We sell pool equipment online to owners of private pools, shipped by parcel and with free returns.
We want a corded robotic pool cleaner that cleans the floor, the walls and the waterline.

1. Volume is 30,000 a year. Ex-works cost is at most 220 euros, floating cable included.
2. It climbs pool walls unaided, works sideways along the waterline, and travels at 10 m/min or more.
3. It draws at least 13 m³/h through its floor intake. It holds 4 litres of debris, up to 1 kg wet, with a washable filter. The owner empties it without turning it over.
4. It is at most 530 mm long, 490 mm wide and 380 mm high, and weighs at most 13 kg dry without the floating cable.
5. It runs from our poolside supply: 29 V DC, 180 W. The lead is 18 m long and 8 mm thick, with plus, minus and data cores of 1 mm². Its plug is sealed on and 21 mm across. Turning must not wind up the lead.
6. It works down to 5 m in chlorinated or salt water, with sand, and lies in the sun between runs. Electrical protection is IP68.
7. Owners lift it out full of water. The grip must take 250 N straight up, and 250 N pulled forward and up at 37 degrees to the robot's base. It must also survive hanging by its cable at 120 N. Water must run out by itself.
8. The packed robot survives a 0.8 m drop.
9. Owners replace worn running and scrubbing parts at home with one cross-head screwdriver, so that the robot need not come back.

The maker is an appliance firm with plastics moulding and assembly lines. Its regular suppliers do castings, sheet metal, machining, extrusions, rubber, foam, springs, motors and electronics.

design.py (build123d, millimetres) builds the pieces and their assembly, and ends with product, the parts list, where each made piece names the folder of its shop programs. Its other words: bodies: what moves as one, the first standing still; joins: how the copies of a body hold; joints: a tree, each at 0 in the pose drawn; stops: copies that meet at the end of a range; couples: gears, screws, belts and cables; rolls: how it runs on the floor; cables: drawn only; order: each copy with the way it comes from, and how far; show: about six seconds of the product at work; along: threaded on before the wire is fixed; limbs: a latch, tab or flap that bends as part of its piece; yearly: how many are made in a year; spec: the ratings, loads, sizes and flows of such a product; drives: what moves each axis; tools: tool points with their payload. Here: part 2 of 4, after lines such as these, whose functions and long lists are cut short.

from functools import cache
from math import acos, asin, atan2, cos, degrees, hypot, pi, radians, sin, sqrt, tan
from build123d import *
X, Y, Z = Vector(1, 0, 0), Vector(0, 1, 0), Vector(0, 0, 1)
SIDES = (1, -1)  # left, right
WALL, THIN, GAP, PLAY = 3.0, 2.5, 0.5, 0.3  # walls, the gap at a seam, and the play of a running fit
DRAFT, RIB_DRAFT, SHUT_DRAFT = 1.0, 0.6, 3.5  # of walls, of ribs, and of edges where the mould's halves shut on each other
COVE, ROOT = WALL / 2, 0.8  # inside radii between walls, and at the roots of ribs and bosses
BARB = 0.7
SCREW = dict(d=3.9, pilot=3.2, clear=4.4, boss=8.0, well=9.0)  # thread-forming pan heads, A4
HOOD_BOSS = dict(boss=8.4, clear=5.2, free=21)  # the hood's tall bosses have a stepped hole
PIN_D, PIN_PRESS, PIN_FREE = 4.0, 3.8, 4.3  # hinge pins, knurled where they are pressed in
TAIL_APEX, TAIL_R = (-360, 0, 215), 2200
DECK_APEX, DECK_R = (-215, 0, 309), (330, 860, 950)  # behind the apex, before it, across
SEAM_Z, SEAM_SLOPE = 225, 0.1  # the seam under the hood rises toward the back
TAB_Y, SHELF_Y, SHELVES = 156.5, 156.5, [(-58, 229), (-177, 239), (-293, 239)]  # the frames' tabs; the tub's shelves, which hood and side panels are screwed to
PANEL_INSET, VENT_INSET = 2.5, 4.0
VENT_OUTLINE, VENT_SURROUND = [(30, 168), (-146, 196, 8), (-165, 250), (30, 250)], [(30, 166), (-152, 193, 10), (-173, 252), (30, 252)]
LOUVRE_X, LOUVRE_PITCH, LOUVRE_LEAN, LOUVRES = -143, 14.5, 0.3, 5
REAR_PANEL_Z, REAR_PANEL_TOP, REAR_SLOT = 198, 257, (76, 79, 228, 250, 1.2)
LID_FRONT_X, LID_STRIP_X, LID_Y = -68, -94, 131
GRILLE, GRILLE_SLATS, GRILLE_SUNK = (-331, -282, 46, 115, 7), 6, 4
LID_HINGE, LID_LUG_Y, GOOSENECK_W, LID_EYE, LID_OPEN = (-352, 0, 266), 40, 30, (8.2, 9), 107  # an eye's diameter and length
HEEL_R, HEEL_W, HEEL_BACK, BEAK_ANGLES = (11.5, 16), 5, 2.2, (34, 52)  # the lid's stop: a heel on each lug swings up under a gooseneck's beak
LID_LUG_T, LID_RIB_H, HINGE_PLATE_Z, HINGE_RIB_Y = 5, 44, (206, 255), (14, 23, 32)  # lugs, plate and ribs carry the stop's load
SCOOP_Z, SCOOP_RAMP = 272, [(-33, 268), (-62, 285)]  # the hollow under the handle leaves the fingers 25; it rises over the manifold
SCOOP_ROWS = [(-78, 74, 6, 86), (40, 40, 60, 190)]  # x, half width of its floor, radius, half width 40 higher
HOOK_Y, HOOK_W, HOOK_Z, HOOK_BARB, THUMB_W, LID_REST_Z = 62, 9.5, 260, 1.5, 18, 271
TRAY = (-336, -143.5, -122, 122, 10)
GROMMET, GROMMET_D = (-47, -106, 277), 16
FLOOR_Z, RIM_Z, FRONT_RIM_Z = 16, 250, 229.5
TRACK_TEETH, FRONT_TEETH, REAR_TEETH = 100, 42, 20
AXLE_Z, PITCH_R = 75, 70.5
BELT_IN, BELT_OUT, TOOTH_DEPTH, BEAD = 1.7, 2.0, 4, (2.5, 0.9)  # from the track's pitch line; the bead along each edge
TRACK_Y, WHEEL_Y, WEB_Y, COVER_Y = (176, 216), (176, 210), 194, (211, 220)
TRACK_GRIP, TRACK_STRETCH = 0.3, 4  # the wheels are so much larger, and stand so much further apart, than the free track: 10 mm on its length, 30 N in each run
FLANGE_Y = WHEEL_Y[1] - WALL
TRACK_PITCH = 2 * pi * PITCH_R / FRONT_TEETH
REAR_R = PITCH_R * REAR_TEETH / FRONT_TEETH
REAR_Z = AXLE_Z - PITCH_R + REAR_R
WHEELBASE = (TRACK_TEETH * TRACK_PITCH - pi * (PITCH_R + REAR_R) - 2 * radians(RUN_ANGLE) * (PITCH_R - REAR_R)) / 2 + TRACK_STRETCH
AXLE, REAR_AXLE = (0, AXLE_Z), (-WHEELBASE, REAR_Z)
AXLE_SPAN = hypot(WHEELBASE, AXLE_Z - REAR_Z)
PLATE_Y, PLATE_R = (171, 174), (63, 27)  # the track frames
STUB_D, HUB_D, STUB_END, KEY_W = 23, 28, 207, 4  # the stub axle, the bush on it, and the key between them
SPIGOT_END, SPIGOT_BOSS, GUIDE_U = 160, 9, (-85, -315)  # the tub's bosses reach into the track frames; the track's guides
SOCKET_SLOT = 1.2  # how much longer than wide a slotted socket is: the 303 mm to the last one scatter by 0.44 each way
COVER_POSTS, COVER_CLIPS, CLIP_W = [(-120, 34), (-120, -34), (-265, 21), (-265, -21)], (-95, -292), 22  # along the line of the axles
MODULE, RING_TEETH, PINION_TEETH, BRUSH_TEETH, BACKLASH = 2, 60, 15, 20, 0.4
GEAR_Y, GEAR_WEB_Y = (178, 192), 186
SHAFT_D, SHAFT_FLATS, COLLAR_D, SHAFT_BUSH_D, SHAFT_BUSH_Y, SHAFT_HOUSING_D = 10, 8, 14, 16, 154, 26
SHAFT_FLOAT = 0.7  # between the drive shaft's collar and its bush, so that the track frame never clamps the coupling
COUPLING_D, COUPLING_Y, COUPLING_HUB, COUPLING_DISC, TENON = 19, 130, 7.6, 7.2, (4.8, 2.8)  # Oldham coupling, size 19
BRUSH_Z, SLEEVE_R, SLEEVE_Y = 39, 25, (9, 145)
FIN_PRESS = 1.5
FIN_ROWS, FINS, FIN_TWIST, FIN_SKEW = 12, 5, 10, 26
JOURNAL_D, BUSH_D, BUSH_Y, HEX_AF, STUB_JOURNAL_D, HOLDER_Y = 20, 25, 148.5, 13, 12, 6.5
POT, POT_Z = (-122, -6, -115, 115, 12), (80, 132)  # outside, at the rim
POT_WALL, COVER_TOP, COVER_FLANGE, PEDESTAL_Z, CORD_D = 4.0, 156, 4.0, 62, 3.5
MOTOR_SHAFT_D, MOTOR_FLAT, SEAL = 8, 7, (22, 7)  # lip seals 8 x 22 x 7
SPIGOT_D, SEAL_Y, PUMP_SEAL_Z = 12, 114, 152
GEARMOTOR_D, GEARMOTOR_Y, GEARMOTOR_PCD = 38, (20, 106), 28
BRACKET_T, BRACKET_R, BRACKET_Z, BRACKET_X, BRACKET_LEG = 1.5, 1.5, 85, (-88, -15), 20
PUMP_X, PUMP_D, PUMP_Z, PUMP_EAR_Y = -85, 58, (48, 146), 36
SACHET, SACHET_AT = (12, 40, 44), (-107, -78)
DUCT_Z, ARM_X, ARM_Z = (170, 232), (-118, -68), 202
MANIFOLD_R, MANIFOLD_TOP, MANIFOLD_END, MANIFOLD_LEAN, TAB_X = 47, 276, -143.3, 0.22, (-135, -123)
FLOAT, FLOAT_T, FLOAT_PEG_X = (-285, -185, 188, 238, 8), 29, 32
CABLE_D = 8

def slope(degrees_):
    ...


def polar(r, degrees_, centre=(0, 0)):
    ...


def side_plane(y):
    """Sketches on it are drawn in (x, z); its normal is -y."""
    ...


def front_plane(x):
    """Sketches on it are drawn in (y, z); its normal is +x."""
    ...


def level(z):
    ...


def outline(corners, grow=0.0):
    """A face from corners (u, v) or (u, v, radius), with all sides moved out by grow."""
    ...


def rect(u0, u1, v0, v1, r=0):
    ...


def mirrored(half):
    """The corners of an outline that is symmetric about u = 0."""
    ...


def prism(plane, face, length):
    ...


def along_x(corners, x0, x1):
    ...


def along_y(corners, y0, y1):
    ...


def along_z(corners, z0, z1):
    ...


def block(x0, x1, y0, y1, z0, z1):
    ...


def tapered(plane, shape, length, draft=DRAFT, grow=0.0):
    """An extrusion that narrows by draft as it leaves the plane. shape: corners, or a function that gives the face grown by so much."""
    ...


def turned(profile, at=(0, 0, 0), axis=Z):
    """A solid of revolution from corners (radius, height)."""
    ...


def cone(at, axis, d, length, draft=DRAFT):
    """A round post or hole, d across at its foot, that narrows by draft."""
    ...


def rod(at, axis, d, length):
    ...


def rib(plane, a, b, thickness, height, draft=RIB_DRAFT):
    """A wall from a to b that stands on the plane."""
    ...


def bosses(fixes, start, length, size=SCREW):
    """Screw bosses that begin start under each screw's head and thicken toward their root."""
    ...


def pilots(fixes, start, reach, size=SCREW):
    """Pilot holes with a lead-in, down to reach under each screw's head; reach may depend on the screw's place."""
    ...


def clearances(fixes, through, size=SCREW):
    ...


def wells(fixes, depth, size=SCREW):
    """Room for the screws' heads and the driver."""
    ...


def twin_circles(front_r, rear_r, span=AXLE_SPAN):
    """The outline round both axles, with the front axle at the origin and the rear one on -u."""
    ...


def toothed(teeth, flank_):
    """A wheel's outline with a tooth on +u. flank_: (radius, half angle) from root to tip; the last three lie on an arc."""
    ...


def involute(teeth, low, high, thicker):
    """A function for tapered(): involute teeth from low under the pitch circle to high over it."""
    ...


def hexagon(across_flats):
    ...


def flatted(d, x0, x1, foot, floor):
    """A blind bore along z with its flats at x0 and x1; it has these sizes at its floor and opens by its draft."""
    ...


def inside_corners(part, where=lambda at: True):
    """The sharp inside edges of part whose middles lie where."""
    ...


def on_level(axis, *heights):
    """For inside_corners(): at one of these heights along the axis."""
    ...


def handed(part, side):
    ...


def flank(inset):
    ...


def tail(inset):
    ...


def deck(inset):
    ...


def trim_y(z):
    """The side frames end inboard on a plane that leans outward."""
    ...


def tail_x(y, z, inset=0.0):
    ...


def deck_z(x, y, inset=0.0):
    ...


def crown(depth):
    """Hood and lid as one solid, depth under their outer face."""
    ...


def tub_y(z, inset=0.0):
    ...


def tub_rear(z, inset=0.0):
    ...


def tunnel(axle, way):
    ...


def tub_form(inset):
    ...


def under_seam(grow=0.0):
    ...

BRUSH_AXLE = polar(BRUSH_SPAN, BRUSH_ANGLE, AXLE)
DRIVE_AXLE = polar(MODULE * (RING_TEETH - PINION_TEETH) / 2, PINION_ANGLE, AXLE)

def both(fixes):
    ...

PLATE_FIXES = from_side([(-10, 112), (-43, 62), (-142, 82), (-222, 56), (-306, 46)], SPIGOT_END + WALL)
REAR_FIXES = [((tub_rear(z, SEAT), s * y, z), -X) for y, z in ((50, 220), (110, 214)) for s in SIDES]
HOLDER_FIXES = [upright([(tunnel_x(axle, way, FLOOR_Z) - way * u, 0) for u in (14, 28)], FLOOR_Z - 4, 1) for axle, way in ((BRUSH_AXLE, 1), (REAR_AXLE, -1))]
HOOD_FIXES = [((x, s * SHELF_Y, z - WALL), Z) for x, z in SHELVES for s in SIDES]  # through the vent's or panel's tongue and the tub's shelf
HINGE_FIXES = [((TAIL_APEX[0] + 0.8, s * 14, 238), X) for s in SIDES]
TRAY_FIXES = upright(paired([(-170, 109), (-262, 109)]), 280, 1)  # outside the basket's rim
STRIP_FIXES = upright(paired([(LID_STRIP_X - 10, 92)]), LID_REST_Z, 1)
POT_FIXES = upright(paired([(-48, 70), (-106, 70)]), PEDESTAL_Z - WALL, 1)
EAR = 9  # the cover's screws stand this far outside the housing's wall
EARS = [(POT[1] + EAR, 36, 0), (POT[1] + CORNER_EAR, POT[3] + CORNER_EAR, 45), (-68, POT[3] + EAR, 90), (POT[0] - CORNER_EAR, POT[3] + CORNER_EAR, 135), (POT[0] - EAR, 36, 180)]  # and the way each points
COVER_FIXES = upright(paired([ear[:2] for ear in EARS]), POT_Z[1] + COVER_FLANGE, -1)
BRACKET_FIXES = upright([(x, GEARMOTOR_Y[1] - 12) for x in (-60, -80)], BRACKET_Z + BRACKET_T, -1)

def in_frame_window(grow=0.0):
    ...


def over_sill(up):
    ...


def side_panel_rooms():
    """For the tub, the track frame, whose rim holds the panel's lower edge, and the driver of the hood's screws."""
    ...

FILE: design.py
def tongues(fixes, inset):
    """Each lies under a shelf of the tub, with the hood's screw through it."""
    return [tapered(side_plane(tub_y(z + WALL) + GAP), rect(x - 7, x + 7, z + 0.06, z + WALL - 0.06), -45, -0.55) & flank(inset + WALL / 2) for (x, _, z), _ in fixes]


def pegs(points, inset):
    """Hollow posts that stand on the tub's wall."""
    feet = [((x, tub_y(z, WALL), z), Y) for x, z in points]
    return [((boss & flank(inset + WALL / 2)) - tub_form(0)) - (cone(at, way, 4.8, 50, RIB_DRAFT) & flank(inset + WALL + 0.5)) for boss, (at, way) in zip(bosses(feet, WALL - 0.2, 50), feet)]


def make_side_panel(side=1):
    with BuildPart() as panel:
        add(flank(PANEL_INSET) & over_sill(0))
        add(flank(PANEL_INSET + WALL) & over_sill(3.2), mode=Mode.SUBTRACT)
        add(in_frame_window(), mode=Mode.INTERSECT)
        add(under_seam(), mode=Mode.INTERSECT)
        fillet(inside_corners(panel.part), COVE)
        add([*side_panel_rooms(), along_y(VENT_OUTLINE, 100, 220), along_y(VENT_SURROUND, 100, 220) - flank(PANEL_INSET + 1)], mode=Mode.SUBTRACT)
        # Tongues, and posts that carry the float
        add(tongues(HOOD_FIXES[2::2], PANEL_INSET) + pegs([(-74, 160), *[(sum(FLOAT[:2]) / 2 + s * FLOAT_PEG_X, sum(FLOAT[2:4]) / 2) for s in SIDES]], PANEL_INSET))
        add(clearances(HOOD_FIXES[2::2], WALL), mode=Mode.SUBTRACT)
    return handed(panel.part, side)


def vent_flange(grow):
    return (along_y(outline(VENT_OUTLINE, 4 + grow), 100, 220) - along_y(outline(VENT_OUTLINE, -3), 100, 220)) & block(-200, -32 + grow, 100, 220, 100, SHELVES[0][1] - 6 + grow)


def make_side_vent(side=1):
    """The strip in the side panel, with the louvres of the side jet and a throat behind them."""
    lean = lambda x, z: (x - LOUVRE_LEAN * (z - 200), z)
    front = LOUVRE_X + LOUVRES * LOUVRE_PITCH - 2.5
    mouth = [(*lean(LOUVRE_X, 201), 4), (*lean(front, 189), 3), (*lean(front, 227.5), 3), (*lean(LOUVRE_X, 235), 3)]
    throat = side_plane(tub_y(DUCT_Z[1]) + 1)
    with BuildPart() as vent:
        add(flank(VENT_INSET))
        add(flank(VENT_INSET + WALL), mode=Mode.SUBTRACT)
        add(along_y(outline(VENT_OUTLINE, -GAP), 100, 220), mode=Mode.INTERSECT)
        add(tapered(throat, mouth, -45, -RIB_DRAFT, 1.7) & flank(VENT_INSET + 1.5))
        fillet(inside_corners(vent.part), ROOT)
        add((flank(PANEL_INSET + WALL + 0.1) - flank(PANEL_INSET + WALL + 2.3)) & vent_flange(0))  # held behind the side panel
        add(in_frame_window(), mode=Mode.INTERSECT)
        add(under_seam(), mode=Mode.INTERSECT)
        add(tapered(throat.offset(1), mouth, -46, RIB_DRAFT), mode=Mode.SUBTRACT)
        fins = [rib(side_plane(195), lean(x, 180), lean(x, 245), 3.2, 32) for x in (LOUVRE_X + k * LOUVRE_PITCH - 1 for k in range(1, LOUVRES))]
        add([(fin & along_y(outline(mouth, 0.6), 100, 220) & flank(VENT_INSET + 0.3)) - flank(VENT_INSET + 12) for fin in fins])
        add(tongues(HOOD_FIXES[:1], VENT_INSET) + pegs([(-42, 196)], VENT_INSET))
        add(clearances(HOOD_FIXES[:1], WALL), mode=Mode.SUBTRACT)
    return handed(vent.part, side)


HINGE_PAD_X, REAR_SILL_X = TAIL_APEX[0] + 3.7, tub_rear(REAR_PANEL_Z) - PLAY


def over_rear_sill(up):
    return along_y([(TAIL_APEX[0] - 5, REAR_PANEL_Z + 2 + up), (-330, REAR_PANEL_Z - 11 + up), (-330, 300), (TAIL_APEX[0] - 5, 300)], -200, 200)


def make_rear_panel():
    edge = lambda z: (trim_y(z) - GAP, z)
    with BuildPart() as panel:
        add(tail(0) & over_rear_sill(0))
        add(tail(WALL) & over_rear_sill(WALL), mode=Mode.SUBTRACT)
        add(along_x(mirrored([edge(170), edge(280)]), -400, -300), mode=Mode.INTERSECT)
        add(under_seam(), mode=Mode.INTERSECT)
        fillet(inside_corners(panel.part), COVE)
        add([block(-400, -300, -LID_Y - 1, LID_Y + 1, REAR_PANEL_TOP, 300), block(REAR_SILL_X, -300, -200, 200, 150, 300)], mode=Mode.SUBTRACT)
        add([handed(along_x(rect(*REAR_SLOT), -400, -350), s) for s in SIDES], mode=Mode.SUBTRACT)
        add([(boss & tail(WALL / 2)) - tub_form(0) for boss in bosses(REAR_FIXES, WALL - 0.2, 30)])
        add(block(TAIL_APEX[0] + 1.5, HINGE_PAD_X, -24, 24, 229, REAR_PANEL_TOP - 2))
        add(pilots(REAR_FIXES, WALL, lambda x, y, z: x - tail_x(y, z, WALL) - 0.3) + wells(HINGE_FIXES, 3) + clearances(HINGE_FIXES, WALL), mode=Mode.SUBTRACT)
    return panel.part


# ---------------------------------------------------------------- Hood and lid
def top_shell():
    return crown(0) - crown(WALL)


def lid_room(grow):
    return along_z(outline(rect(-400, LID_FRONT_X, -LID_Y, LID_Y, 9), grow), 200, 350)


def hood_notches():
    """For the frames' four pillars and for the lid; all open upward."""
    front = [(80, trim_y(SEAM_Z - 5) - GAP), (18, trim_y(SEAM_Z) - GAP), (-25, 147), (-25, 160), (-14, 180), (-14, 220), (80, 220)]
    rear = [(-400, 148.5), (-309, 151), (-309, 165), (-318, 190), (-318, 220), (-400, 220)]
    pillars = [handed(tapered(level(SEAM_Z - 20), corners, 140, -RIB_DRAFT, -0.2), s) for corners in (front, rear) for s in SIDES]
    return [*pillars, tapered(level(RIM_Z), rect(-400, LID_FRONT_X, -LID_Y, LID_Y, 9), 100, -RIB_DRAFT, GAP - 0.1)]


def lid_rests():
    return [handed(block(LID_STRIP_X - 5.5, LID_STRIP_X + 9.5, LID_Y - 7, LID_Y + 2, LID_REST_Z - WALL, LID_REST_Z), s) for s in SIDES]


def over_rest(inset):
    """Widens upward from the left rest, like the wall that it hangs on."""
    return tapered(level(LID_REST_Z - WALL + 2 * inset), rect(LID_STRIP_X - 6, LID_STRIP_X + 10, LID_Y - 8, LID_Y + 6), 50, -SHUT_DRAFT, -0.2 * inset)


def hanging(shape, z0, draft=RIB_DRAFT):
    """A wall that hangs from hood or lid down to z0."""
    return tapered(level(z0), shape, DECK_APEX[2] + 5 - z0, -draft) & crown(WALL / 2)


def scoop(grow):
    """The hollow under the handle. Beside the ramp, it leaves room for a thumb before each of the lid's hooks."""
    sections = [front_plane(x) * outline(mirrored([(floor, SCOOP_Z, r), (top, SCOOP_Z + 40)]), grow).outer_wire() for x, floor, r, top in SCOOP_ROWS]
    (toe, _), (_, crest), side = *SCOOP_RAMP, HOOK_Y - THUMB_W / 2
    ramp = along_y(outline([(toe, 255), SCOOP_RAMP[0], (*SCOOP_RAMP[1], 8), (-90, crest), (-90, 255)], -grow), -99, 99)
    return Solid.make_loft(sections, ruled=True) - (ramp & along_x(outline(mirrored([(side + 9, 255), (side - 18, 305)]), -grow), -99, 0))


def cable_slot():
    """The cable is laid in from the lid's opening."""
    x, y, z = GROMMET
    return tapered(level(z - 4), rect(LID_FRONT_X - 5, x, y - CABLE_D / 2 - PLAY, y + CABLE_D / 2 + PLAY), 28, -SHUT_DRAFT, -0.1)


def make_hood():
    edge = LID_FRONT_X + GAP
    with BuildPart() as hood:
        add([top_shell(), scoop(WALL) & crown(WALL / 2)])
        add([*hood_notches(), scoop(0)], mode=Mode.SUBTRACT)
        fillet(inside_corners(hood.part, lambda at: at.X > LID_FRONT_X and crown(WALL).shell().distance_to(at) < 0.05), 2)
        # Keepers of the lid's hooks, and the rests of its front strip
        add([hanging(rect(edge - 1, edge + 2, s * HOOK_Y - THUMB_W / 2, s * HOOK_Y + THUMB_W / 2), HOOK_Z + 0.2) for s in SIDES])
        add([handed(hanging(rect(LID_STRIP_X - 9, LID_STRIP_X + 13, LID_Y, LID_Y + 2.5), LID_REST_Z - WALL) & over_rest(0), s) for s in SIDES])
        add([*hood_notches(), scoop(0)], mode=Mode.SUBTRACT)
        add(lid_rests())
        foot = 2 * WALL + 0.1
        add([boss & crown(WALL / 2) for boss in bosses(HOOD_FIXES, foot, 70, HOOD_BOSS)] + bosses(HOOD_FIXES, foot, 28, HOOD_BOSS))
        add([pilot & crown(WALL + 0.5) for pilot in pilots(HOOD_FIXES, HOOD_BOSS["free"], 60)], mode=Mode.SUBTRACT)
        add([cone(at, way, HOOD_BOSS["clear"], HOOD_BOSS["free"], RIB_DRAFT) for at, way in HOOD_FIXES], mode=Mode.SUBTRACT)
        # Seat of the cable's grommet
        add(cone(Vector(GROMMET) - Z * WALL, Z, 32, 25, -2) & crown(WALL / 2))
        add([cone(GROMMET, Z, 27, 25, -2), rod(Vector(GROMMET) - Z * 5, Z, GROMMET_D, 8), cable_slot()], mode=Mode.SUBTRACT)
    return hood.part


def grille_opening(grow):
    return along_z(outline(rect(*GRILLE), grow), 250, 350)


def make_lid():
    """With a sunk grille at each rear corner, where the main jet leaves."""
    fixes = TRAY_FIXES + STRIP_FIXES
    x0, x1, y0, y1, _ = GRILLE
    bars = [block(x - 1.4, x + 1.4, y0 - 1, y1 + 1, 250, 350) for x in (x0 + (x1 - x0) * k / (GRILLE_SLATS + 1) for k in range(1, GRILLE_SLATS + 1))]
    bars.append(block(x0 - 1, x1 + 1, (y0 + y1) / 2 - 1.4, (y0 + y1) / 2 + 1.4, 250, 350))
    with BuildPart() as lid:
        add(top_shell())
        add(block(-400, LID_STRIP_X - GAP, -LID_Y, LID_Y, 200, 350), mode=Mode.INTERSECT)
        fillet(inside_corners(lid.part), COVE)
        add([handed((grille_opening(1.8) & deck(1.5)) - deck(GRILLE_SUNK + WALL), s) for s in SIDES])
        add([handed(cut, s) for cut in (grille_opening(4) - deck(0.9), grille_opening(0) - deck(GRILLE_SUNK), grille_opening(0) - bars) for s in SIDES], mode=Mode.SUBTRACT)
        add([boss & crown(WALL / 2) for boss in bosses(fixes, THIN, 40)])
        add(pilots(fixes, THIN, lambda x, y, z: deck_z(x, y, WALL) - z - 0.5), mode=Mode.SUBTRACT)
        add([rod((LID_STRIP_X - 22, s * 116, 280), Z, 3, 40) for s in SIDES], mode=Mode.SUBTRACT)  # lets the air out
    return lid.part


def hook_width(side):
    """A hook widens from its tip to its root."""
    return tapered(level(HOOK_Z - 6), rect(LID_FRONT_X - 9, LID_FRONT_X + 9, side * HOOK_Y - HOOK_W / 2, side * HOOK_Y + HOOK_W / 2), 50, -SHUT_DRAFT)


def leg_width():
    """Of the strip's left leg; it reaches back over the foot."""
    return tapered(level(LID_REST_Z), rect(LID_STRIP_X - 20, LID_STRIP_X + 5, 80, LID_Y - 2), 40, -SHUT_DRAFT)


def make_lid_strip():
    """The lid's front edge. Its two hooks catch square under the hood, so no pull frees them; a thumb presses each back with 8 N."""
    front, back = LID_FRONT_X, LID_STRIP_X
    tip = front + GAP + HOOK_BARB
    hook = [(front - 0.1, 300), (front + 0.28, HOOK_Z), (tip, HOOK_Z), (tip, HOOK_Z - 1), (front, HOOK_Z - 5.8), (front - 1.4, HOOK_Z - 5.8), (front - 2.3, 300)]
    with BuildPart() as strip:
        add(top_shell())
        add(lid_room(0) & block(LID_STRIP_X, 0, -200, 200, 200, 350), mode=Mode.INTERSECT)
        add([hook_width(s) & along_y(hook, -200, 200) & crown(WALL / 2) for s in SIDES])
        add(hanging(rect(front - 2.2, front - 0.3, THUMB_W / 2 - HOOK_Y + 1, HOOK_Y - THUMB_W / 2 - 1), SCOOP_RAMP[1][1] + 3))  # a lip for the fingers
        lean = along_y([(back + 0.05, 305), (back - 0.3, LID_REST_Z), (back + 1.9, LID_REST_Z), (back + 2.3, 305)], 0, 200)
        leg = (leg_width() & lean & crown(WALL / 2)) + along_z(rect(back - 17, back + 1, 82, 102), LID_REST_Z, LID_REST_Z + THIN)
        add([handed(leg, s) for s in SIDES])
        fillet(inside_corners(strip.part, lambda at: back + 2 < at.X < front - 2), ROOT)
        add(clearances(STRIP_FIXES, THIN), mode=Mode.SUBTRACT)
    return strip.part


def manifold_section(inset):
    return [(-MANIFOLD_R + inset, DUCT_Z[1] - inset), (MANIFOLD_R - inset, DUCT_Z[1] - inset), *[(s * (MANIFOLD_R - 1 - inset), MANIFOLD_TOP - inset, 30 - inset) for s in SIDES]]


def tray_mouth():
    r = MANIFOLD_R - 2
    return along_x([(-r, DUCT_Z[1] + 0.5, 2), (r, DUCT_Z[1] + 0.5, 2), (r - 1, MANIFOLD_TOP - 2, 28), (1 - r, MANIFOLD_TOP - 2, 28)], TRAY[1] - 5, TRAY[1] + 14)


def hinge_holes(d):
    return [rod(Vector(LID_HINGE) + Y * (s * (LID_LUG_Y - GOOSENECK_W + WALL)), Y * s, d, GOOSENECK_W + LID_EYE[1]) for s in SIDES]


def manifold_end(forward):
    """All that lies before the joint between manifold and lid duct. It leans, so that the two part as the lid swings up."""
    x = lambda z: MANIFOLD_END + forward + MANIFOLD_LEAN * (z - DUCT_Z[1])
    return along_y([(x(200), 200), (0, 200), (0, 300), (x(300), 300)], -60, 60)


def round_hinge(r, degrees_):
    return polar(r, degrees_, (LID_HINGE[0], LID_HINGE[2]))


HEEL_FACE = [round_hinge(r, BEAK_ANGLES[0] - LID_OPEN) for r in HEEL_R]  # with the lid shut


def make_lid_duct():
    """Under the lid: its floor shuts the basket, and it leads the jet from the manifold to the grilles."""
    floor, (x, _, z) = DUCT_Z[1] - THIN, LID_HINGE
    r, lug_y, (root, tip) = LID_EYE[0] / 2, LID_LUG_Y + PLAY, HEEL_FACE
    heel = [root, tip, (x - HEEL_BACK, tip[1]), (x - HEEL_BACK + 0.1, root[1])]
    lug = [(TRAY[0] + 2, tip[1] + 2), tip, (x - 3, tip[1]), (x - 3.2, z + 3.6), (x, z + 12), (TRAY[0] + 2, z + 22)]
    rib_y, ramp = lug_y + LID_LUG_T / 2, [(TRAY[0], floor), (TRAY[1], floor), (TRAY[0], floor + LID_RIB_H)]
    with BuildPart() as duct:
        add(tapered(level(310), rect(*TRAY), floor - 310))
        add(tapered(level(311), rect(*TRAY), floor + THIN - 311, DRAFT, -2.2), mode=Mode.SUBTRACT)
        add([handed(along_y(lug, lug_y, lug_y + LID_LUG_T) + along_y(heel, lug_y - HEEL_W, lug_y), s) for s in SIDES])
        add([rib(level(floor + 1), (TRAY[0] + 2, s * rib_y), (TRAY[1], s * rib_y), WALL, LID_RIB_H) & along_y(ramp, -200, 200) for s in SIDES])
        add([cone((x, s * (LID_LUG_Y + PLAY), z), Y * s, 2 * r, LID_EYE[1], RIB_DRAFT) for s in SIDES])
        add(deck(WALL + 0.2), mode=Mode.INTERSECT)
        # A collar meets the manifold, and a lip reaches into the basket's rim
        add(tapered(front_plane(TRAY[1] - 2.5), manifold_section(0), 14) - manifold_end(-GAP))
        add(tapered(level(floor + 0.5), COLLAR, -3.5, 14, -2.7) - tapered(level(floor + 1), COLLAR, -5, -DRAFT, -5.2))
        add([cone(Vector(at) + Z * THIN, -Z, 13.4, at[2] - floor + 1, -DRAFT) for at, _ in TRAY_FIXES])
        add([tray_mouth(), *wells(TRAY_FIXES, 60), *clearances(TRAY_FIXES, THIN), *hinge_holes(PIN_FREE)], mode=Mode.SUBTRACT)
    return duct.part


def between_goosenecks():
    """Its sides open both ways from the middle of the bracket's plate."""
    x, y = tub_rear(RIM_Z) - 1 - WALL / 2, LID_LUG_Y - GOOSENECK_W
    return along_z([(x - 20, -y - 0.6), (x, -y - 0.3), (x + 20, -y - 0.6), (x + 20, y + 0.6), (x, y + 0.3), (x - 20, y + 0.6)], RIM_Z - 10, 300)


def make_hinge_bracket():
    """Screwed to the rear panel; its goosenecks hook over the tub's rim, carry the lid's pins and stop its heels."""
    x, _, z = LID_HINGE
    plate, inside = tub_rear(RIM_Z) - 1, tub_rear(RIM_Z, WALL + PLAY)
    neck_y, (foot, top) = LID_LUG_Y - HEEL_W, HINGE_PLATE_Z
    beak = [(inside + 2.6, z + 5.5, 12), round_hinge(HEEL_R[1], BEAK_ANGLES[0] + 3), (*round_hinge(HEEL_R[1], BEAK_ANGLES[1]), 1)]
    eye = [(x - 3.7, z + 3, 3.6), (x - 3.7, z - 3.7, 3.6), (x + 2, z - 3.8), (x + 4.5, z - 1.9)]
    lug = [(plate - 2.8, RIM_Z + 0.6), (inside, RIM_Z + 0.6), (inside, RIM_Z - 7), (inside + 2.6, RIM_Z - 7), *beak, *eye, (x + 9.5, z - 2, 2.6), (x + 9.5, top + 0.4, 2), (plate - 2.8, top + 0.4)]
    slots = [rect(inside - 1.7, inside + 0.5, RIM_Z + 3.6, z - 2.4, 1), [(x + 4.2, z + 0.8, 1), (inside + 0.2, z + 0.8, 1.5), (inside - 0.2, z + 5.6, 1.5), (x + 7, z + 7.6, 1), (x + 3.4, z + 5, 1)]]
    near, far = [round_hinge(r, BEAK_ANGLES[0]) for r in (7, 30)]
    heel_way = tapered(side_plane(neck_y), [near, far, (far[0], foot), (near[0], foot)], -2 * HEEL_W, -0.55)
    with BuildPart() as bracket:
        add([handed(tapered(side_plane(LID_LUG_Y - GOOSENECK_W), lug, -GOOSENECK_W, 0.55) - heel_way, s) for s in SIDES])
        add([between_goosenecks(), *[handed(tapered(side_plane(LID_LUG_Y + 0.5), slot, GOOSENECK_W - THIN, 0.55), s) for slot in slots for s in SIDES]], mode=Mode.SUBTRACT)
        add(along_x(rect(-neck_y, neck_y, foot, top), plate - WALL, plate))
        ramp = along_y([(plate - 5, foot), (plate, foot), (plate, top), (HINGE_PAD_X + 1, top), (HINGE_PAD_X + 1, HINGE_FIXES[0][0][2] - 6)], -neck_y, neck_y)
        add([rib(front_plane(plate - 2), (s * y, foot + 1.5), (s * y, top - 1.5), 2.4, -12) & ramp for y in HINGE_RIB_Y for s in SIDES])
        start = HINGE_PAD_X - HINGE_FIXES[0][0][0]
        add(bosses(HINGE_FIXES, start, plate - HINGE_PAD_X - 1))
        fillet(inside_corners(bracket.part, on_level(X, plate - WALL)), ROOT)
        add(pilots(HINGE_FIXES, start, 20) + hinge_holes(PIN_PRESS), mode=Mode.SUBTRACT)
    return bracket.part


# ---------------------------------------------------------------- Running gear. Round pieces stand on the z axis, and z is the distance from the robot's middle
def run_plane(y):
    """On the left track: u lies along the line of the axles, and the normal points inboard."""
    return Plane((0, y, AXLE_Z), x_dir=(WHEELBASE, 0, AXLE_Z - REAR_Z), z_dir=-Y)


def along_run(u, v):
    at = run_plane(0).from_local_coords((u, v, 0))
    return at.X, at.Z


def seat_r(d, y, foot):
    """Moulded journals, bushes and their bores all narrow outboard by the same draft, so they fit along their length."""
    return d / 2 - (y - foot) * slope(RIB_DRAFT)


def socket_form(fix, rows):
    """Round a spigot of the tub. Rows: diameter and y. All but the first socket are slots that point at it, so the two mouldings may shrink unlike."""
    (x, _, z), (x0, _, z0) = fix[0], PLATE_FIXES[0][0]
    if fix is PLATE_FIXES[0]:
        return turned([(0, rows[0][1]), *[(d / 2, y) for d, y in rows], (0, rows[-1][1])], (x, 0, z), Y)
    ray, half = Pos(x, z) * Rot(0, 0, degrees(atan2(z - z0, x - x0))), SOCKET_SLOT / 2
    return Solid.make_loft([side_plane(y) * ray * outline(rect(-d / 2 - half, d / 2 + half, -d / 2, d / 2, d / 2)).outer_wire() for d, y in rows], ruled=True)


def make_track_frame(side=1):
    """Carries the stub axle, the bushes of both brushes and of the drive shaft, and the side cover. Its sockets sit on the tub's spigots."""
    inner, outer = PLATE_Y
    shape = lambda grow: twin_circles(PLATE_R[0] + grow, PLATE_R[1] + grow)
    axis = lambda point, y: (point[0], y, point[1])
    x, z = BRUSH_AXLE
    neck = [(x + 16, z - 2), (x + 13, 84, 8), (x - 14, 84), (x - 17, z + 14, 3), (x - 12, z + 6)]
    with BuildPart() as frame:
        add(tapered(run_plane(outer), shape, 9))
        add(tapered(run_plane(inner), shape, 9, -DRAFT, -2.6), mode=Mode.SUBTRACT)
        fillet(inside_corners(frame.part), 1.2)
        # Wings along both runs keep the track from walking inboard, and ribs guide it
        run = lambda u, s, out: (u, s * (PITCH_R + out + u * (PITCH_R - REAR_R) / AXLE_SPAN))
        add([tapered(run_plane(outer + 1), [run(GUIDE_U[0] + 12, s, -9), run(GUIDE_U[0], s, -1), run(GUIDE_U[1], s, -1), run(GUIDE_U[1] - 12, s, -9)], WALL) for s in SIDES])
        add([rib(run_plane(outer - 1), *[run(u, s, -10) for u in GUIDE_U], 2.8, -22) for s in SIDES])
        fillet([e for e in inside_corners(frame.part) if e.length > 100], ROOT)
        # Bearing housings, sockets, and the guard over the front housing, all inboard
        add([cone(axis(point, inner + 1), -Y, BUSH_D + 6.4, inner - BUSH_Y - 0.5, RIB_DRAFT) for point in (BRUSH_AXLE, REAR_AXLE)])
        add(cone(axis(DRIVE_AXLE, tub_y(DRIVE_AXLE[1], WALL)), Y, SHAFT_HOUSING_D - 0.2, inner - tub_y(DRIVE_AXLE[1], WALL) + 1, -RIB_DRAFT))
        mouth = lambda fix: tub_y(fix[0][2]) + GAP
        add([socket_form(fix, [(SPIGOT_BOSS + 6.4, inner + 1), (SPIGOT_BOSS + 5.9, mouth(fix))]) for fix in PLATE_FIXES])
        sockets = [(px, pz) for (px, _, pz), _ in PLATE_FIXES]
        add([rib(side_plane(inner + 1), a, b, 2.2, 10) for a, b in (*[(DRIVE_AXLE, socket) for socket in sockets[:3]], sockets[2:4])])
        fillet(inside_corners(frame.part, on_level(Y, inner)), ROOT)
        guard = tapered(side_plane(inner + 1), neck, inner - BUSH_Y - 2) + tapered(side_plane(inner + 1), neck, 1, 0, 2)
        guard -= tapered(side_plane(inner), neck, inner - BUSH_Y, -DRAFT, -2.8)
        add(guard.fillet(ROOT, inside_corners(guard, on_level(Y, inner))))
        # Hollow stub axle with a key for the bush, notches for the disc and a screw boss
        add(cone(axis(AXLE, inner), Y, 2 * seat_r(STUB_D, inner, outer), STUB_END - inner, RIB_DRAFT))
        fillet([e for e in inside_corners(frame.part, on_level(Y, outer)) if e.is_closed], 0.5)
        add(tapered(side_plane(outer - 1), rect(-KEY_W / 2, KEY_W / 2, AXLE_Z + STUB_D / 2 - 1.5, AXLE_Z + STUB_D / 2 + 1.7), -9, SHUT_DRAFT))
        add(turned([(0, -22), (STUB_D / 2 - 2.3, -22), (STUB_D / 2 - 3.1, 33), (4.1, 33), (3.9, 20), (0, 20)], axis(AXLE, inner), Y), mode=Mode.SUBTRACT)
        add([rod((s * 6.3, STUB_END - 4, AXLE_Z), Y, 3.2, 5) for s in SIDES] + pilots([(axis(AXLE, STUB_END), -Y)], 0, 13.5), mode=Mode.SUBTRACT)
        # Sockets for the cover's posts, and slots for its clips
        add([turned([(4.9, -1), (7, -1), (6.9, 3), (5.1, 3), (4.9, 2.5)], axis(along_run(u, v), outer), Y) for u, v in COVER_POSTS])
        slots = [prism(run_plane(outer + 1), rect(*sorted((u + way * 0.1, u - way * 4.5)), -CLIP_W / 2 - GAP, CLIP_W / 2 + GAP), 5) for u, way in zip(COVER_CLIPS, SIDES)]
        bores = [cone(axis(point, BUSH_Y), Y, BUSH_D, 30, RIB_DRAFT) for point in (BRUSH_AXLE, REAR_AXLE)]
        bores += [cone(axis(DRIVE_AXLE, SHAFT_BUSH_Y), Y, SHAFT_BUSH_D, 30, RIB_DRAFT), cone(axis(DRIVE_AXLE, SHAFT_BUSH_Y + 1.5), -Y, COUPLING_D + 2.5, 12, -RIB_DRAFT)]
        seat = SPIGOT_END + WALL
        for fix in PLATE_FIXES:
            bores.append(socket_form(fix, [(SPIGOT_BOSS + 0.16, SPIGOT_END), (SPIGOT_BOSS + 0.4, mouth(fix) + 1), (SPIGOT_BOSS + 2.4, mouth(fix) - 1)]))
            bores += [socket_form(fix, [(SCREW["well"], seat), (SCREW["well"] + 0.4, outer + 0.1)]), socket_form(fix, [(SCREW["clear"], SPIGOT_END - 1), (SCREW["clear"], seat + 1)])]
        keyways = [block(px - 1.6, px + 1.6, BUSH_Y, BUSH_Y + 4.5, pz - 17, pz) for px, pz in (BRUSH_AXLE, REAR_AXLE)]
        keyways.append(block(DRIVE_AXLE[0] - 1.6, DRIVE_AXLE[0] + 1.6, SHAFT_BUSH_Y, SHAFT_BUSH_Y + 4.5, DRIVE_AXLE[1] - SHAFT_BUSH_D / 2 - 2, DRIVE_AXLE[1]))
        add(slots + bores, mode=Mode.SUBTRACT)
        add(keyways, mode=Mode.SUBTRACT)
    return handed(frame.part, side)

TRACK_SPAN = AXLE_SPAN - TRACK_STRETCH


def track_place(s):
    """The place on the pitch line at s along it from its front end, toward +y for a positive s; its x points outward."""
    lean = degrees(asin((PITCH_R - REAR_R) / TRACK_SPAN))
    front, straight, along = radians(90 + lean) * PITCH_R, TRACK_SPAN * cos(radians(lean)), abs(s)
    if along < front:
        angle = degrees(along / PITCH_R)
        x, y = polar(PITCH_R, angle)
    elif along < front + straight:
        angle = 90 + lean
        x, y = polar(along - front, angle + 90, polar(PITCH_R, angle))
    else:
        angle = 90 + lean + degrees((along - front - straight) / REAR_R)
        x, y = polar(REAR_R, angle, (-TRACK_SPAN, 0))
    return Pos(x, y if s > 0 else -y, 0) * Rot(0, 0, angle if s > 0 else -angle)


def make_track():
    """An endless belt: treads that flare into a bead along each edge, and two teeth to each tread inside."""
    # It is drawn at its free length, so its ends lie in the wheels that stretch it
    (start, end), height, root = TRACK_Y, AXLE_Z - PITCH_R, BELT_OUT - 0.6
    loop = lambda out: twin_circles(PITCH_R + out, REAR_R + out, TRACK_SPAN)
    tip = -BELT_IN - TOOTH_DEPTH
    tooth = along_z([(-BELT_IN + 0.5, -3.2), (tip, -1.7), (tip, 1.7), (-BELT_IN + 0.5, 3.2)], start + 0.2, FLANGE_Y - PLAY)

    def tread_plan(x, half, flare, inset):
        side = [(half + flare, start + inset), (half, start + inset + 4), (half, end - inset - 4), (half + flare, end - inset)]
        return front_plane(x) * outline(side + [(-y, z) for y, z in reversed(side)]).outer_wire()

    tread = Solid.make_loft([tread_plan(root, 3.4, 2.4, 0.3), tread_plan(height, 1.5, 0.6, 1.8)], ruled=True)
    with BuildPart() as track:
        add([prism(level(start), loop(BELT_OUT), end - start), *[prism(level(z), loop(BELT_OUT + BEAD[1]), BEAD[0]) for z in (start, end - BEAD[0])]])
        add(prism(level(start), loop(-BELT_IN), end - start), mode=Mode.SUBTRACT)
        steps = range(1 - TRACK_TEETH // 2, 1 + TRACK_TEETH // 2)
        add([track_place(k * TRACK_PITCH) * tooth for k in steps] + [track_place(k * TRACK_PITCH) * tread for k in steps if k % 2 == 0])
    return track.part


def sprocket(teeth, pitch_r):
    """A function for tapered(): the teeth that carry the track, with a gap on +u."""

    def face(grow):
        tip, root = pitch_r - BELT_IN + TRACK_GRIP + grow, pitch_r - BELT_IN - TOOTH_DEPTH + 0.1 + grow
        return Rot(0, 0, 180 / teeth) * toothed(teeth, [(r, 180 / teeth - degrees((gap - grow) / r)) for r, gap in ((root, 2.5), (tip, 3.5))])

    return face


def toothed_rim(teeth, pitch_r):
    """A sprocket, and the flange that keeps the track from walking outboard."""
    r = pitch_r - BELT_IN + TRACK_GRIP + 0.05
    flange = turned([(0, FLANGE_Y), (r, FLANGE_Y), (r - 0.1, WHEEL_Y[1] - 1), (r - 1, WHEEL_Y[1]), (0, WHEEL_Y[1])])
    return [flange, tapered(level(FLANGE_Y), sprocket(teeth, pitch_r), WHEEL_Y[0] - FLANGE_Y, RIB_DRAFT)]


def make_front_wheel():
    """Teeth outside for the track, and a ring gear inside for the pinion and the brush gear."""
    ring = involute(RING_TEETH, 0.7 * MODULE, 1.2 * MODULE, BACKLASH / 2)
    web_top, hub_r, rim_r = WEB_Y + WALL, HUB_D / 2 + PLAY / 2, 62
    with BuildPart() as wheel:
        add(toothed_rim(FRONT_TEETH, PITCH_R))
        add([tapered(level(WEB_Y), ring, WHEEL_Y[0] - WEB_Y - 1, -RIB_DRAFT), cone((0, 0, web_top), Z, 2 * rim_r, 15, -DRAFT)], mode=Mode.SUBTRACT)
        add(turned([(0, WHEEL_Y[0] - 0.2), (hub_r + 2.6, WHEEL_Y[0] - 0.2), (hub_r + 2.9, WEB_Y + 1), (hub_r + 2.7, STUB_END - 0.3), (0, STUB_END - 0.3)]))
        fillet([e for e in inside_corners(wheel.part, on_level(Z, WEB_Y, web_top)) if e.is_closed], COVE)
        # Spokes and windows that let the sand out
        add([rib(level(web_top - 1), polar(hub_r + 1, a), polar(rim_r + 1, a), 2.2, 8) for a in range(0, 360, 90)])
        fillet(inside_corners(wheel.part, on_level(Z, web_top)), ROOT)
        add([rod((*polar(40, a), WEB_Y - 1), Z, 30, WALL + 2) for a in range(45, 360, 90)], mode=Mode.SUBTRACT)
        add(turned([(0, 170), (hub_r + 0.6, 170), (hub_r + 0.6, WHEEL_Y[0] - 0.2), (hub_r, WHEEL_Y[0] + 0.4), (seat_r(HUB_D + PLAY, 215, PLATE_Y[1]), 215), (0, 215)]), mode=Mode.SUBTRACT)
    return wheel.part


def hex_hub():
    """The hub that a brush gear or rear wheel has on the adapter's hexagon, and its socket."""
    start = PLATE_Y[1] + 1.5
    hub = cone((0, 0, GEAR_WEB_Y + 1), -Z, HEX_AF + 7, GEAR_WEB_Y + 1 - start)
    return hub, [tapered(level(GEAR_WEB_Y), hexagon(HEX_AF), start - GEAR_WEB_Y - 1, -RIB_DRAFT, 0.05), rod((0, 0, GEAR_WEB_Y - 1), Z, SCREW["clear"], 5)]


def cored(inner_r, web_top):
    """The hollows on both sides of a wheel's web."""
    return [cone((0, 0, GEAR_WEB_Y), -Z, 2 * inner_r, 12, -DRAFT), cone((0, 0, web_top), Z, 2 * inner_r, 30, -DRAFT)]


def make_rear_wheel():
    hub, socket = hex_hub()
    rim_r = REAR_R - BELT_IN - TOOTH_DEPTH - 2.8
    with BuildPart() as wheel:
        add(toothed_rim(REAR_TEETH, REAR_R))
        add(cored(rim_r, GEAR_WEB_Y + THIN), mode=Mode.SUBTRACT)
        add(hub)
        fillet([e for e in inside_corners(wheel.part) if e.is_closed], THIN / 2)
        add([rib(level(GEAR_WEB_Y + 1), polar(8, a), polar(rim_r + 1, a), 2, -9) for a in range(30, 360, 60)])
        fillet(inside_corners(wheel.part, on_level(Z, GEAR_WEB_Y)), ROOT)
        add(socket, mode=Mode.SUBTRACT)
    return wheel.part


def spur(teeth):
    return tapered(level(GEAR_Y[1]), involute(teeth, 1.1 * MODULE, MODULE, -BACKLASH / 2), GEAR_Y[0] - GEAR_Y[1], RIB_DRAFT)


def make_brush_gear():
    hub, socket = hex_hub()
    with BuildPart() as gear:
        add(spur(BRUSH_TEETH))
        add(cored(15.2, GEAR_WEB_Y + THIN), mode=Mode.SUBTRACT)
        add(hub)
        add(socket, mode=Mode.SUBTRACT)
    return gear.part


def make_pinion():
    with BuildPart() as gear:
        add(spur(PINION_TEETH))
        add(cored(10.2, GEAR_WEB_Y + THIN), mode=Mode.SUBTRACT)
        add(cone((0, 0, GEAR_WEB_Y + 1), -Z, SHAFT_D + 5, GEAR_WEB_Y - PLATE_Y[1] + 0.4))
        add([flatted(SHAFT_D + 0.02, -SHAFT_FLATS / 2 - 0.01, SHAFT_FLATS / 2 + 0.01, PLATE_Y[1], GEAR_WEB_Y), rod((0, 0, GEAR_WEB_Y - 1), Z, 4.5, 5)], mode=Mode.SUBTRACT)
    return gear.part


FLATS_Y, TAP_DEPTH, EDGE = PLATE_Y[1] + 0.4, 10, 0.5
MOTOR_SHAFT_END, SHAFT_START = COUPLING_Y + COUPLING_HUB, COUPLING_Y + COUPLING_HUB + COUPLING_DISC
COLLAR_Y = (SHAFT_START + COUPLING_HUB, SHAFT_BUSH_Y - SHAFT_FLOAT)
STUB_SHAFT_D, STUB_FLAT_Y = MOTOR_SHAFT_D - 0.02, COLLAR_Y[0] - 1
TAP_D, TAP_DRILL, TAP_DRILL_DEPTH, DRILL_POINT = 4, 3.3, 13, 140


def drill_point(d):
    return d / 2 / tan(radians(DRILL_POINT / 2))


def make_drive_shaft():
    """Runs in the track frame's bush. Its stub takes a hub of the coupling, and two flats drive the pinion."""
    r, stub, big, end = SHAFT_D / 2, STUB_SHAFT_D / 2, COLLAR_D / 2, GEAR_WEB_Y
    outside = [(0, SHAFT_START), (stub - EDGE, SHAFT_START), (stub, SHAFT_START + EDGE), (stub, COLLAR_Y[0], 0.4), (big, COLLAR_Y[0]), (big, COLLAR_Y[1]), (r, COLLAR_Y[1], 0.4), (r, end - EDGE), (r - EDGE, end)]
    tapped = [(TAP_D / 2, end), (TAP_D / 2, end - TAP_DEPTH), (TAP_DRILL / 2, end - TAP_DEPTH), (TAP_DRILL / 2, end - TAP_DRILL_DEPTH), (0, end - TAP_DRILL_DEPTH - drill_point(TAP_DRILL))]
    with BuildPart() as shaft:
        with BuildSketch(Plane.XZ):
            add(outline(outside + tapped))
        revolve(axis=Axis.Z)
        add([block(*sorted((s * SHAFT_FLATS / 2, s * 9)), -9, 9, FLATS_Y, end + 1) for s in SIDES], mode=Mode.SUBTRACT)
        add(block(MOTOR_FLAT - MOTOR_SHAFT_D / 2, 9, -9, 9, SHAFT_START - 1, STUB_FLAT_Y), mode=Mode.SUBTRACT)
    return shaft.part


def make_coupling_hub():
    """Its face is at z = 0, and its tenon lies along x, as does its set screw."""
    r, (width, height) = COUPLING_D / 2, TENON
    with BuildPart() as hub:
        add([rod((0, 0, -COUPLING_HUB), Z, COUPLING_D, COUPLING_HUB), rod((0, 0, 0), Z, COUPLING_D, height) & block(-r - 1, r + 1, -width / 2, width / 2, 0, height)])
        bore = turned([(0, -COUPLING_HUB), (MOTOR_SHAFT_D / 2 + EDGE, -COUPLING_HUB), (MOTOR_SHAFT_D / 2, EDGE - COUPLING_HUB), (MOTOR_SHAFT_D / 2, height), (0, height)])
        add([bore, rod((0, 0, -COUPLING_HUB / 2), X, TAP_D, r + 1)], mode=Mode.SUBTRACT)
    return hub.part


def make_coupling_disc():
    """It slides on the tenons of both hubs, so 0.8 of offset between motor and drive shaft puts no side load on the seals."""
    half, depth, r = TENON[0] / 2 + 0.02, TENON[1] + 0.1, COUPLING_D / 2
    with BuildPart() as disc:
        add(rod((0, 0, 0.05), Z, COUPLING_D, COUPLING_DISC - 0.1))
        add([block(-half, half, -r - 1, r + 1, 0, depth), block(-r - 1, r + 1, -half, half, COUPLING_DISC - depth, COUPLING_DISC)], mode=Mode.SUBTRACT)
    return disc.part


SHAFT_BUSH_BORE, SHAFT_BUSH_END = SHAFT_D + 0.15, PLATE_Y[1] + 0.4


def make_shaft_bush():
    """Keyed in the track frame; the drive shaft runs in its reamed bore."""
    start, end, bore = SHAFT_BUSH_Y, SHAFT_BUSH_END, SHAFT_BUSH_BORE / 2
    r = lambda y: seat_r(SHAFT_BUSH_D - 0.1, y, start)
    with BuildPart() as bush:
        with BuildSketch(Plane.XZ):
            flange = [(bore + 0.5, start), (r(start) + 2.3, start), (r(start) + 2.3, start + 1.5), (r(start + 1.5), start + 1.5)]
            add(outline([*flange, (r(end - 0.5), end - 0.5), (r(end) - 0.5, end), (bore, end), (bore, start + 0.5)]))
        revolve(axis=Axis.Z)
        add(block(r(start) - 1, r(start) + 1.8, -1.5, 1.5, start + 1, start + 4.2))
    return bush.part


def wheel_bush_slot():
    return tapered(level(PLATE_Y[1] - 1), rect(STUB_D / 2 - 2, HUB_D / 2 + 1, -KEY_W / 2, KEY_W / 2), 9.5, SHUT_DRAFT, 0.15)


def make_wheel_bush():
    """Keyed on the stub axle; the front wheel runs on it."""
    start, end = PLATE_Y[1], STUB_END - 0.1
    bore, r = lambda y: seat_r(STUB_D + PLAY, y, start), lambda y: seat_r(HUB_D, y, start)
    with BuildPart() as bush:
        with BuildSketch(Plane.XZ):
            flange = [(bore(start) + 0.5, start), (r(start) + 3, start), (r(start) + 3, start + 1.5), (r(start + 1.5), start + 1.5)]
            add(outline([*flange, (r(end - 0.5), end - 0.5), (r(end) - 0.5, end), (bore(end), end), (bore(start + 0.5), start + 0.5)]))
        revolve(axis=Axis.Z)
        add(wheel_bush_slot(), mode=Mode.SUBTRACT)
    return bush.part


def make_retaining_disc():
    with BuildPart() as disc:
        add(rod((0, 0, STUB_END), Z, HUB_D + 8, THIN))
        chamfer(disc.edges().sort_by(Axis.Z)[-1], 0.8)
        add([cone((s * 6.3, 0, STUB_END + 1), -Z, 3.05, 3.6) for s in SIDES])
        add(rod((0, 0, STUB_END - 1), Z, SCREW["clear"], 5), mode=Mode.SUBTRACT)
    return disc.part


def make_brush_bush():
    """Keyed in the track frame; a brush's adapter runs in it."""
    start, end = BUSH_Y, PLATE_Y[1] + 1.2
    bore, r = lambda y: seat_r(JOURNAL_D + PLAY, y, start), lambda y: seat_r(BUSH_D - PLAY, y, start)
    with BuildPart() as bush:
        with BuildSketch(Plane.XZ):
            flange = [(bore(start) + 0.5, start), (r(start) + 3, start), (r(start) + 3, start + 1.5), (r(start + 1.5), start + 1.5)]
            add(outline([*flange, (r(end - 0.5), end - 0.5), (r(end) - 0.5, end), (bore(end), end), (bore(start + 0.5), start + 0.5)]))
        revolve(axis=Axis.Z)
        add(block(r(start) - 1, r(start) + 2.5, -1.5, 1.5, start + 1, start + 4.2))
    return bush.part


def make_side_cover():
    """A bevelled plate with a raised disc over each wheel; the front axle is at its origin, the rear one on -x."""
    radii, (rim, face) = (PITCH_R - BELT_IN - 1, REAR_R - BELT_IN - 1), COVER_Y

    def form(inset):
        rows = [(rim - inset, 0), (rim + 4.5 - inset, 0.15), (rim + 7 - 1.1 * inset, 9)]
        plate = Solid.make_loft([level(z) * twin_circles(*(r - step - 0.9 * inset for r in radii)).outer_wire() for z, step in rows], ruled=True)
        discs = [turned([(0, rim), (r - 1 - inset, rim), (r - 1.1 - inset, rim + 6.8 - 1.3 * inset), (r - bevel - 0.3 * inset, face - inset), (r - bevel - 0.3 * inset - 0.8, face - inset - 0.7), (0, face - inset - 0.7)], (u, 0, 0)) for r, u, bevel in zip(radii, (0, -AXLE_SPAN), (11, 8))]
        return [plate, *discs]

    catch = PLATE_Y[0] - 0.1
    clip = [(0, rim - 2), (0, catch), (BARB + 0.1, catch - 0.1), (BARB + 0.1, catch - 1.2), (-1, catch - 5), (-2.8, catch - 5), (-3.4, rim + 5.5), (BARB + 0.3, rim + 5.5), (BARB + 0.2, rim - 2)]
    with BuildPart() as cover:
        add(form(0))
        add(form(THIN), mode=Mode.SUBTRACT)
        add([turned([(r - 1.3, rim + 5.7), (r + 0.3, rim + 5.7), (r + 0.5, face), (r - 1.5, face)], (u, 0, 0)) for r, u in zip(radii, (0, -AXLE_SPAN))], mode=Mode.SUBTRACT)
        # Posts, ribs and two clips
        add([cone((u, v, PLATE_Y[1]), Z, 9.5, rim + 5.5 - PLATE_Y[1], -RIB_DRAFT) for u, v in COVER_POSTS])
        add([rib(level(rim + 5.5), COVER_POSTS[k], COVER_POSTS[k + 2], 1.8, -5) for k in (0, 1)])
        add([cone((u, v, PLATE_Y[1] - 1), Z, 6.2, rim + 5.5 - PLATE_Y[1], RIB_DRAFT) for u, v in COVER_POSTS], mode=Mode.SUBTRACT)
        for u, way in zip(COVER_CLIPS, SIDES):
            width = tapered(level(rim + 6), rect(u - 9, u + 9, -CLIP_W / 2 - 0.5, CLIP_W / 2 + 0.5), -55, RIB_DRAFT)
            add(along_y([(u + way * du, z) for du, z in clip], -20, 20) & width)
    return cover.part


# ---------------------------------------------------------------- Brushes
CORE_R, SLEEVE_GRIP = SLEEVE_R - THIN, 0.45  # the sleeve is stretched on by 2 per cent


def core_r(z):
    """The core thickens outboard, by its draft."""
    return CORE_R - (SLEEVE_Y[1] - z) * slope(0.55)


def make_brush_sleeve(axle_z=BRUSH_Z, hand=1):
    """Rows of soft fins. hand 1 or -1 winds them so that they sweep toward the middle; 0 gives straight fins, staggered like bricks."""
    start, end = SLEEVE_Y
    step = (end - start - 2) / FINS
    half = (step - 1.4 + abs(hand)) / 2
    tip_r = sqrt((axle_z + FIN_PRESS) ** 2 - ((half - 3) * sin(radians(FIN_SKEW * hand)) + 0.75) ** 2)
    blade = along_x([(-1.3, core_r(start) + 0.9), (1.3, core_r(start) + 0.9), (0.75, tip_r), (-0.75, tip_r)], -half, half)
    corners = along_y([(-half, 15), (half, 15), (half - 0.5, tip_r - 0.01, 3), (0.5 - half, tip_r - 0.01, 3)], -3, 3)
    fin = Rot(-FIN_SKEW * hand, 0, 0) * Rot(0, 90, 0) * (blade & corners)
    twist = lambda k: hand * FIN_TWIST * (k - FINS // 2) if hand else k % 2 * 180 / FIN_ROWS
    with BuildPart() as sleeve:
        add(turned([(0, start), (core_r(start) + THIN, start), (SLEEVE_R, end), (0, end)]))
        add([Pos(0, 0, start + 1 + (k + 0.5) * step) * Rot(0, 0, 360 * row / FIN_ROWS + twist(k)) * fin for row in range(FIN_ROWS) for k in range(FINS)])
        add(turned([(0, start - 1), (core_r(start - 1) - SLEEVE_GRIP, start - 1), (core_r(end + 1) - SLEEVE_GRIP, end + 1), (0, end + 1)]), mode=Mode.SUBTRACT)
    return sleeve.part


def core_keys(grow):
    """Two keys between core and adapter."""
    return [tapered(level(SLEEVE_Y[1] + 0.5), rect(*sorted((s * (CORE_R - 3.5), s * (CORE_R - 0.4 + 12 * grow))), -3 - grow, 3 + grow), -9 - 3 * grow, SHUT_DRAFT) for s in SIDES]


def make_brush_core():
    """A cup under the sleeve, with the journal that runs in the centre holder."""
    foot, end, r = HOLDER_Y + 0.7, SLEEVE_Y[1], STUB_JOURNAL_D / 2
    outside = [(0, 0.6), (r - 0.6, 0.6), (r - 0.08, 1.1), (r, foot), (core_r(foot) - 1, foot), (core_r(foot + 1), foot + 1), (CORE_R, end)]
    inside = [(CORE_R - THIN + ROOT, end), (core_r(end - ROOT) - THIN, end - ROOT), (core_r(foot + THIN) - THIN, foot + THIN), (r - 2.3, foot + THIN), (r - 2.5, 3), (0, 3)]
    with BuildPart() as core:
        with BuildSketch(Plane.XZ):
            add(outline(outside + inside))
        revolve(axis=Axis.Z)
        # Four ribs bed into the sleeve and drive it
        key = tapered(level(end), rect(10, CORE_R + 0.6, -2, 2), foot + 1 - end, 0.55) - cone((0, 0, end + 1), -Z, 2 * CORE_R - THIN, end, 0.55)
        add([Rot(0, 0, a) * key for a in range(45, 360, 90)])
        add(core_keys(0.1) + [rod((*polar(13, a), foot - 1), Z, 5, 5) for a in (90, 270)], mode=Mode.SUBTRACT)  # the holes let it flood
    return core.part


def make_brush_adapter():
    """Plug, journal and hexagon at the outer end of each half brush."""
    flange, r, shoulder, plug = SLEEVE_Y[1], JOURNAL_D / 2, PLATE_Y[1] + 1.5, CORE_R - THIN - 0.05
    tip = seat_r(JOURNAL_D, shoulder, BUSH_Y)
    outside = [(plug - 0.7, flange - 15), (plug - 0.14, flange - 14), (plug, flange, ROOT), (SLEEVE_R + 2, flange), (SLEEVE_R + 1.97, flange + WALL / 2), (SLEEVE_R + 1.2, flange + WALL), (r, flange + WALL, COVE), (tip, shoulder - 0.5), (tip - 0.5, shoulder), (0, shoulder)]
    inside = [(0, shoulder - WALL), (tip - 2.8, shoulder - WALL, COVE), (r - 2.7, flange, WALL), (plug - 2.6, flange, COVE), (plug - 2.3, flange - 15)]
    with BuildPart() as adapter:
        with BuildSketch(Plane.XZ):
            add(outline(outside + inside))
        revolve(axis=Axis.Z)
        add([key - cone((0, 0, flange + 1), -Z, 2 * plug - 3, 20) for key in core_keys(0)])
        add(tapered(level(GEAR_WEB_Y), hexagon(HEX_AF), shoulder - GEAR_WEB_Y - 1, -RIB_DRAFT))
        add(pilots([((0, 0, GEAR_WEB_Y), -Z)], 0, 16), mode=Mode.SUBTRACT)
    return adapter.part


def make_centre_holder(way=1):
    """Between the two halves of the front brush (way = 1) or of the rear one. It bears on the tunnel's wall, and its foot is screwed under the tub."""
    axle, fixes = (BRUSH_AXLE, HOLDER_FIXES[0]) if way > 0 else (REAR_AXLE, HOLDER_FIXES[1])
    (x, z), (toe, _, sole) = axle, fixes[1][0]
    top = [(x + 9, z + 14), (x - 3, z + 50), (x - 52, z + 50)] if way > 0 else [(x, z + 18), (x + 52, z + 28)]
    arm = [*top, (toe - way * 6, FLOOR_Z + 9), (toe - way * 6, sole), (x - way * 36, sole), (x, z - 17)]
    ring = lambda r, y: turned([(0, -y), (r - y * slope(DRAFT), -y), (r, 0), (r - y * slope(DRAFT), y), (0, y)], (x, 0, z), Y)
    with BuildPart() as holder:
        add([tapered(side_plane(0), arm, s * 5, 0.55) for s in SIDES] + [ring(SLEEVE_R + 1, HOLDER_Y)])
        add(tub_form(0), mode=Mode.SUBTRACT)
        inside = along_y(outline(tunnel(axle, way), -WALL), -9, 9)
        pockets = [(tapered(side_plane(s * 1.5), arm, -s * 6, -DRAFT, -WALL) & inside) - ring(SLEEVE_R + 0.9, 9) for s in SIDES]
        pockets += [turned([(9, 1.5), (SLEEVE_R - 2, 1.5), (SLEEVE_R - 1.9, 8), (8.9, 8)], (x, 0, z), Y * s) for s in SIDES]
        add(pockets, mode=Mode.SUBTRACT)
        add([rod((x, -8, z), Y, STUB_JOURNAL_D + PLAY, 16), *clearances(fixes, 4)], mode=Mode.SUBTRACT)
    return holder.part


# ---------------------------------------------------------------- Sealed motor unit
GROOVE, GROOVE_DEPTH, FLANGE = (-0.5, 4.1), 0.8 * CORD_D, 6  # measured outward from the housing's wall


def pot_outline(grow):
    return outline(rect(*POT), grow)


def at_ears(feature):
    """The feature at each of the cover's screws; its x points away from the wall."""
    return [handed(Pos(x, y, 0) * Rot(0, 0, angle) * feature, s) for x, y, angle in EARS for s in SIDES]


def ear_lobe(height):
    """It runs into the flange over 24 mm."""
    return tapered(level(POT_Z[1]), [(-8.5, -11), (-4.6, -12), (4.8, -4.6, 3), (4.8, 4.6, 3), (-4.6, 12), (-8.5, 11)], height)


def seal_seat(at, way):
    """Takes two lip seals from outside; the motor's spigot centres in the hole behind them."""
    r, depth = SEAL[0] / 2, 2 * SEAL[1]
    return turned([(0, -4.5), (SPIGOT_D / 2 + 0.05, -4.5), (SPIGOT_D / 2 + 0.05, 0), (r, 0), (r, depth), (r + 0.5, depth + 1), (r + 0.5, depth + 2), (0, depth + 2)], at, way)


def make_motor_housing():
    floor, rim = POT_Z
    under = rim - GROOVE_DEPTH - WALL
    nose_at = Vector(DRIVE_AXLE[0], SEAL_Y, DRIVE_AXLE[1])

    def form(inset):
        pot = tapered(level(rim + inset), rect(*POT), floor - rim, DRAFT, inset * (slope(DRAFT) - 1))
        pot = pot.fillet(7 - inset, pot.faces().sort_by(Axis.Z)[0].edges())
        well = cone((PUMP_X, 0, floor + 5), -Z, PUMP_D + 2 * POT_WALL + 3.5 - 2 * inset, floor + 14 - PUMP_Z[0] - inset)
        shell = pot + well.fillet(1.5 * POT_WALL - inset, well.faces().sort_by(Axis.Z)[0].edges())
        return [shell if inset else shell.fillet(POT_WALL / 2, inside_corners(shell))]

    with BuildPart() as housing:
        add(form(0) + [tapered(level(rim), pot_outline, under - rim, DRAFT, FLANGE)] + at_ears(ear_lobe(under - rim + 0.3)))
        add(at_ears(cone((0, 0, rim), -Z, 9.2, 13, RIB_DRAFT) + along_y([(-EAR - 2, rim - 1), (0, rim - 1), (0, rim - 12.5), (-EAR - 2, rim - 24)], -1.4, 1.4)))
        add([handed(cone(nose_at - Y, Y, SEAL[0] + 7, 2 * SEAL[1] + 2), s) for s in SIDES])
        add(bosses(POT_FIXES, WALL, floor - PEDESTAL_Z + 1) + [cone((x, y, floor + 1), -Z, 8.6, 10) for (x, y, _), _ in both(BRACKET_FIXES)])
        add(form(POT_WALL), mode=Mode.SUBTRACT)
        add([cone((x, y, floor + 1), Z, 8.6, BRACKET_Z - floor - 1) for (x, y, _), _ in both(BRACKET_FIXES)])
        # A saddle under each gearmotor's tail takes a knock
        x, z = DRIVE_AXLE
        saddle = rib(level(floor + 1), (x - 14, GEARMOTOR_Y[0] + 10), (x + 14, GEARMOTOR_Y[0] + 10), 2.6, 13) - rod((x, 0, z), Y, GEARMOTOR_D - 2 + 2 * PLAY, 60)
        add([handed(saddle, s) for s in SIDES])
        # The desiccant's pocket is deeper than the room over it, so it stays in whichever way up the robot is
        pocket = rect(*[middle + s * size / 2 for middle, size in zip(SACHET_AT, SACHET) for s in (-1, 1)], 1)
        add(tapered(level(floor + 2), pocket, 36, RIB_DRAFT, 2.6) - tapered(level(floor + POT_WALL), pocket, 40, -RIB_DRAFT, PLAY))
        add(prism(level(rim - GROOVE_DEPTH), pot_outline(GROOVE[1]), 5) - prism(level(rim - 9), pot_outline(GROOVE[0]), 20), mode=Mode.SUBTRACT)
        add([handed(seal_seat(nose_at, Y), s) for s in SIDES], mode=Mode.SUBTRACT)
        add(pilots(COVER_FIXES, COVER_FLANGE, 18) + pilots(POT_FIXES, WALL, floor - PEDESTAL_Z + WALL) + pilots(both(BRACKET_FIXES), BRACKET_T, 13.6), mode=Mode.SUBTRACT)
    return housing.part
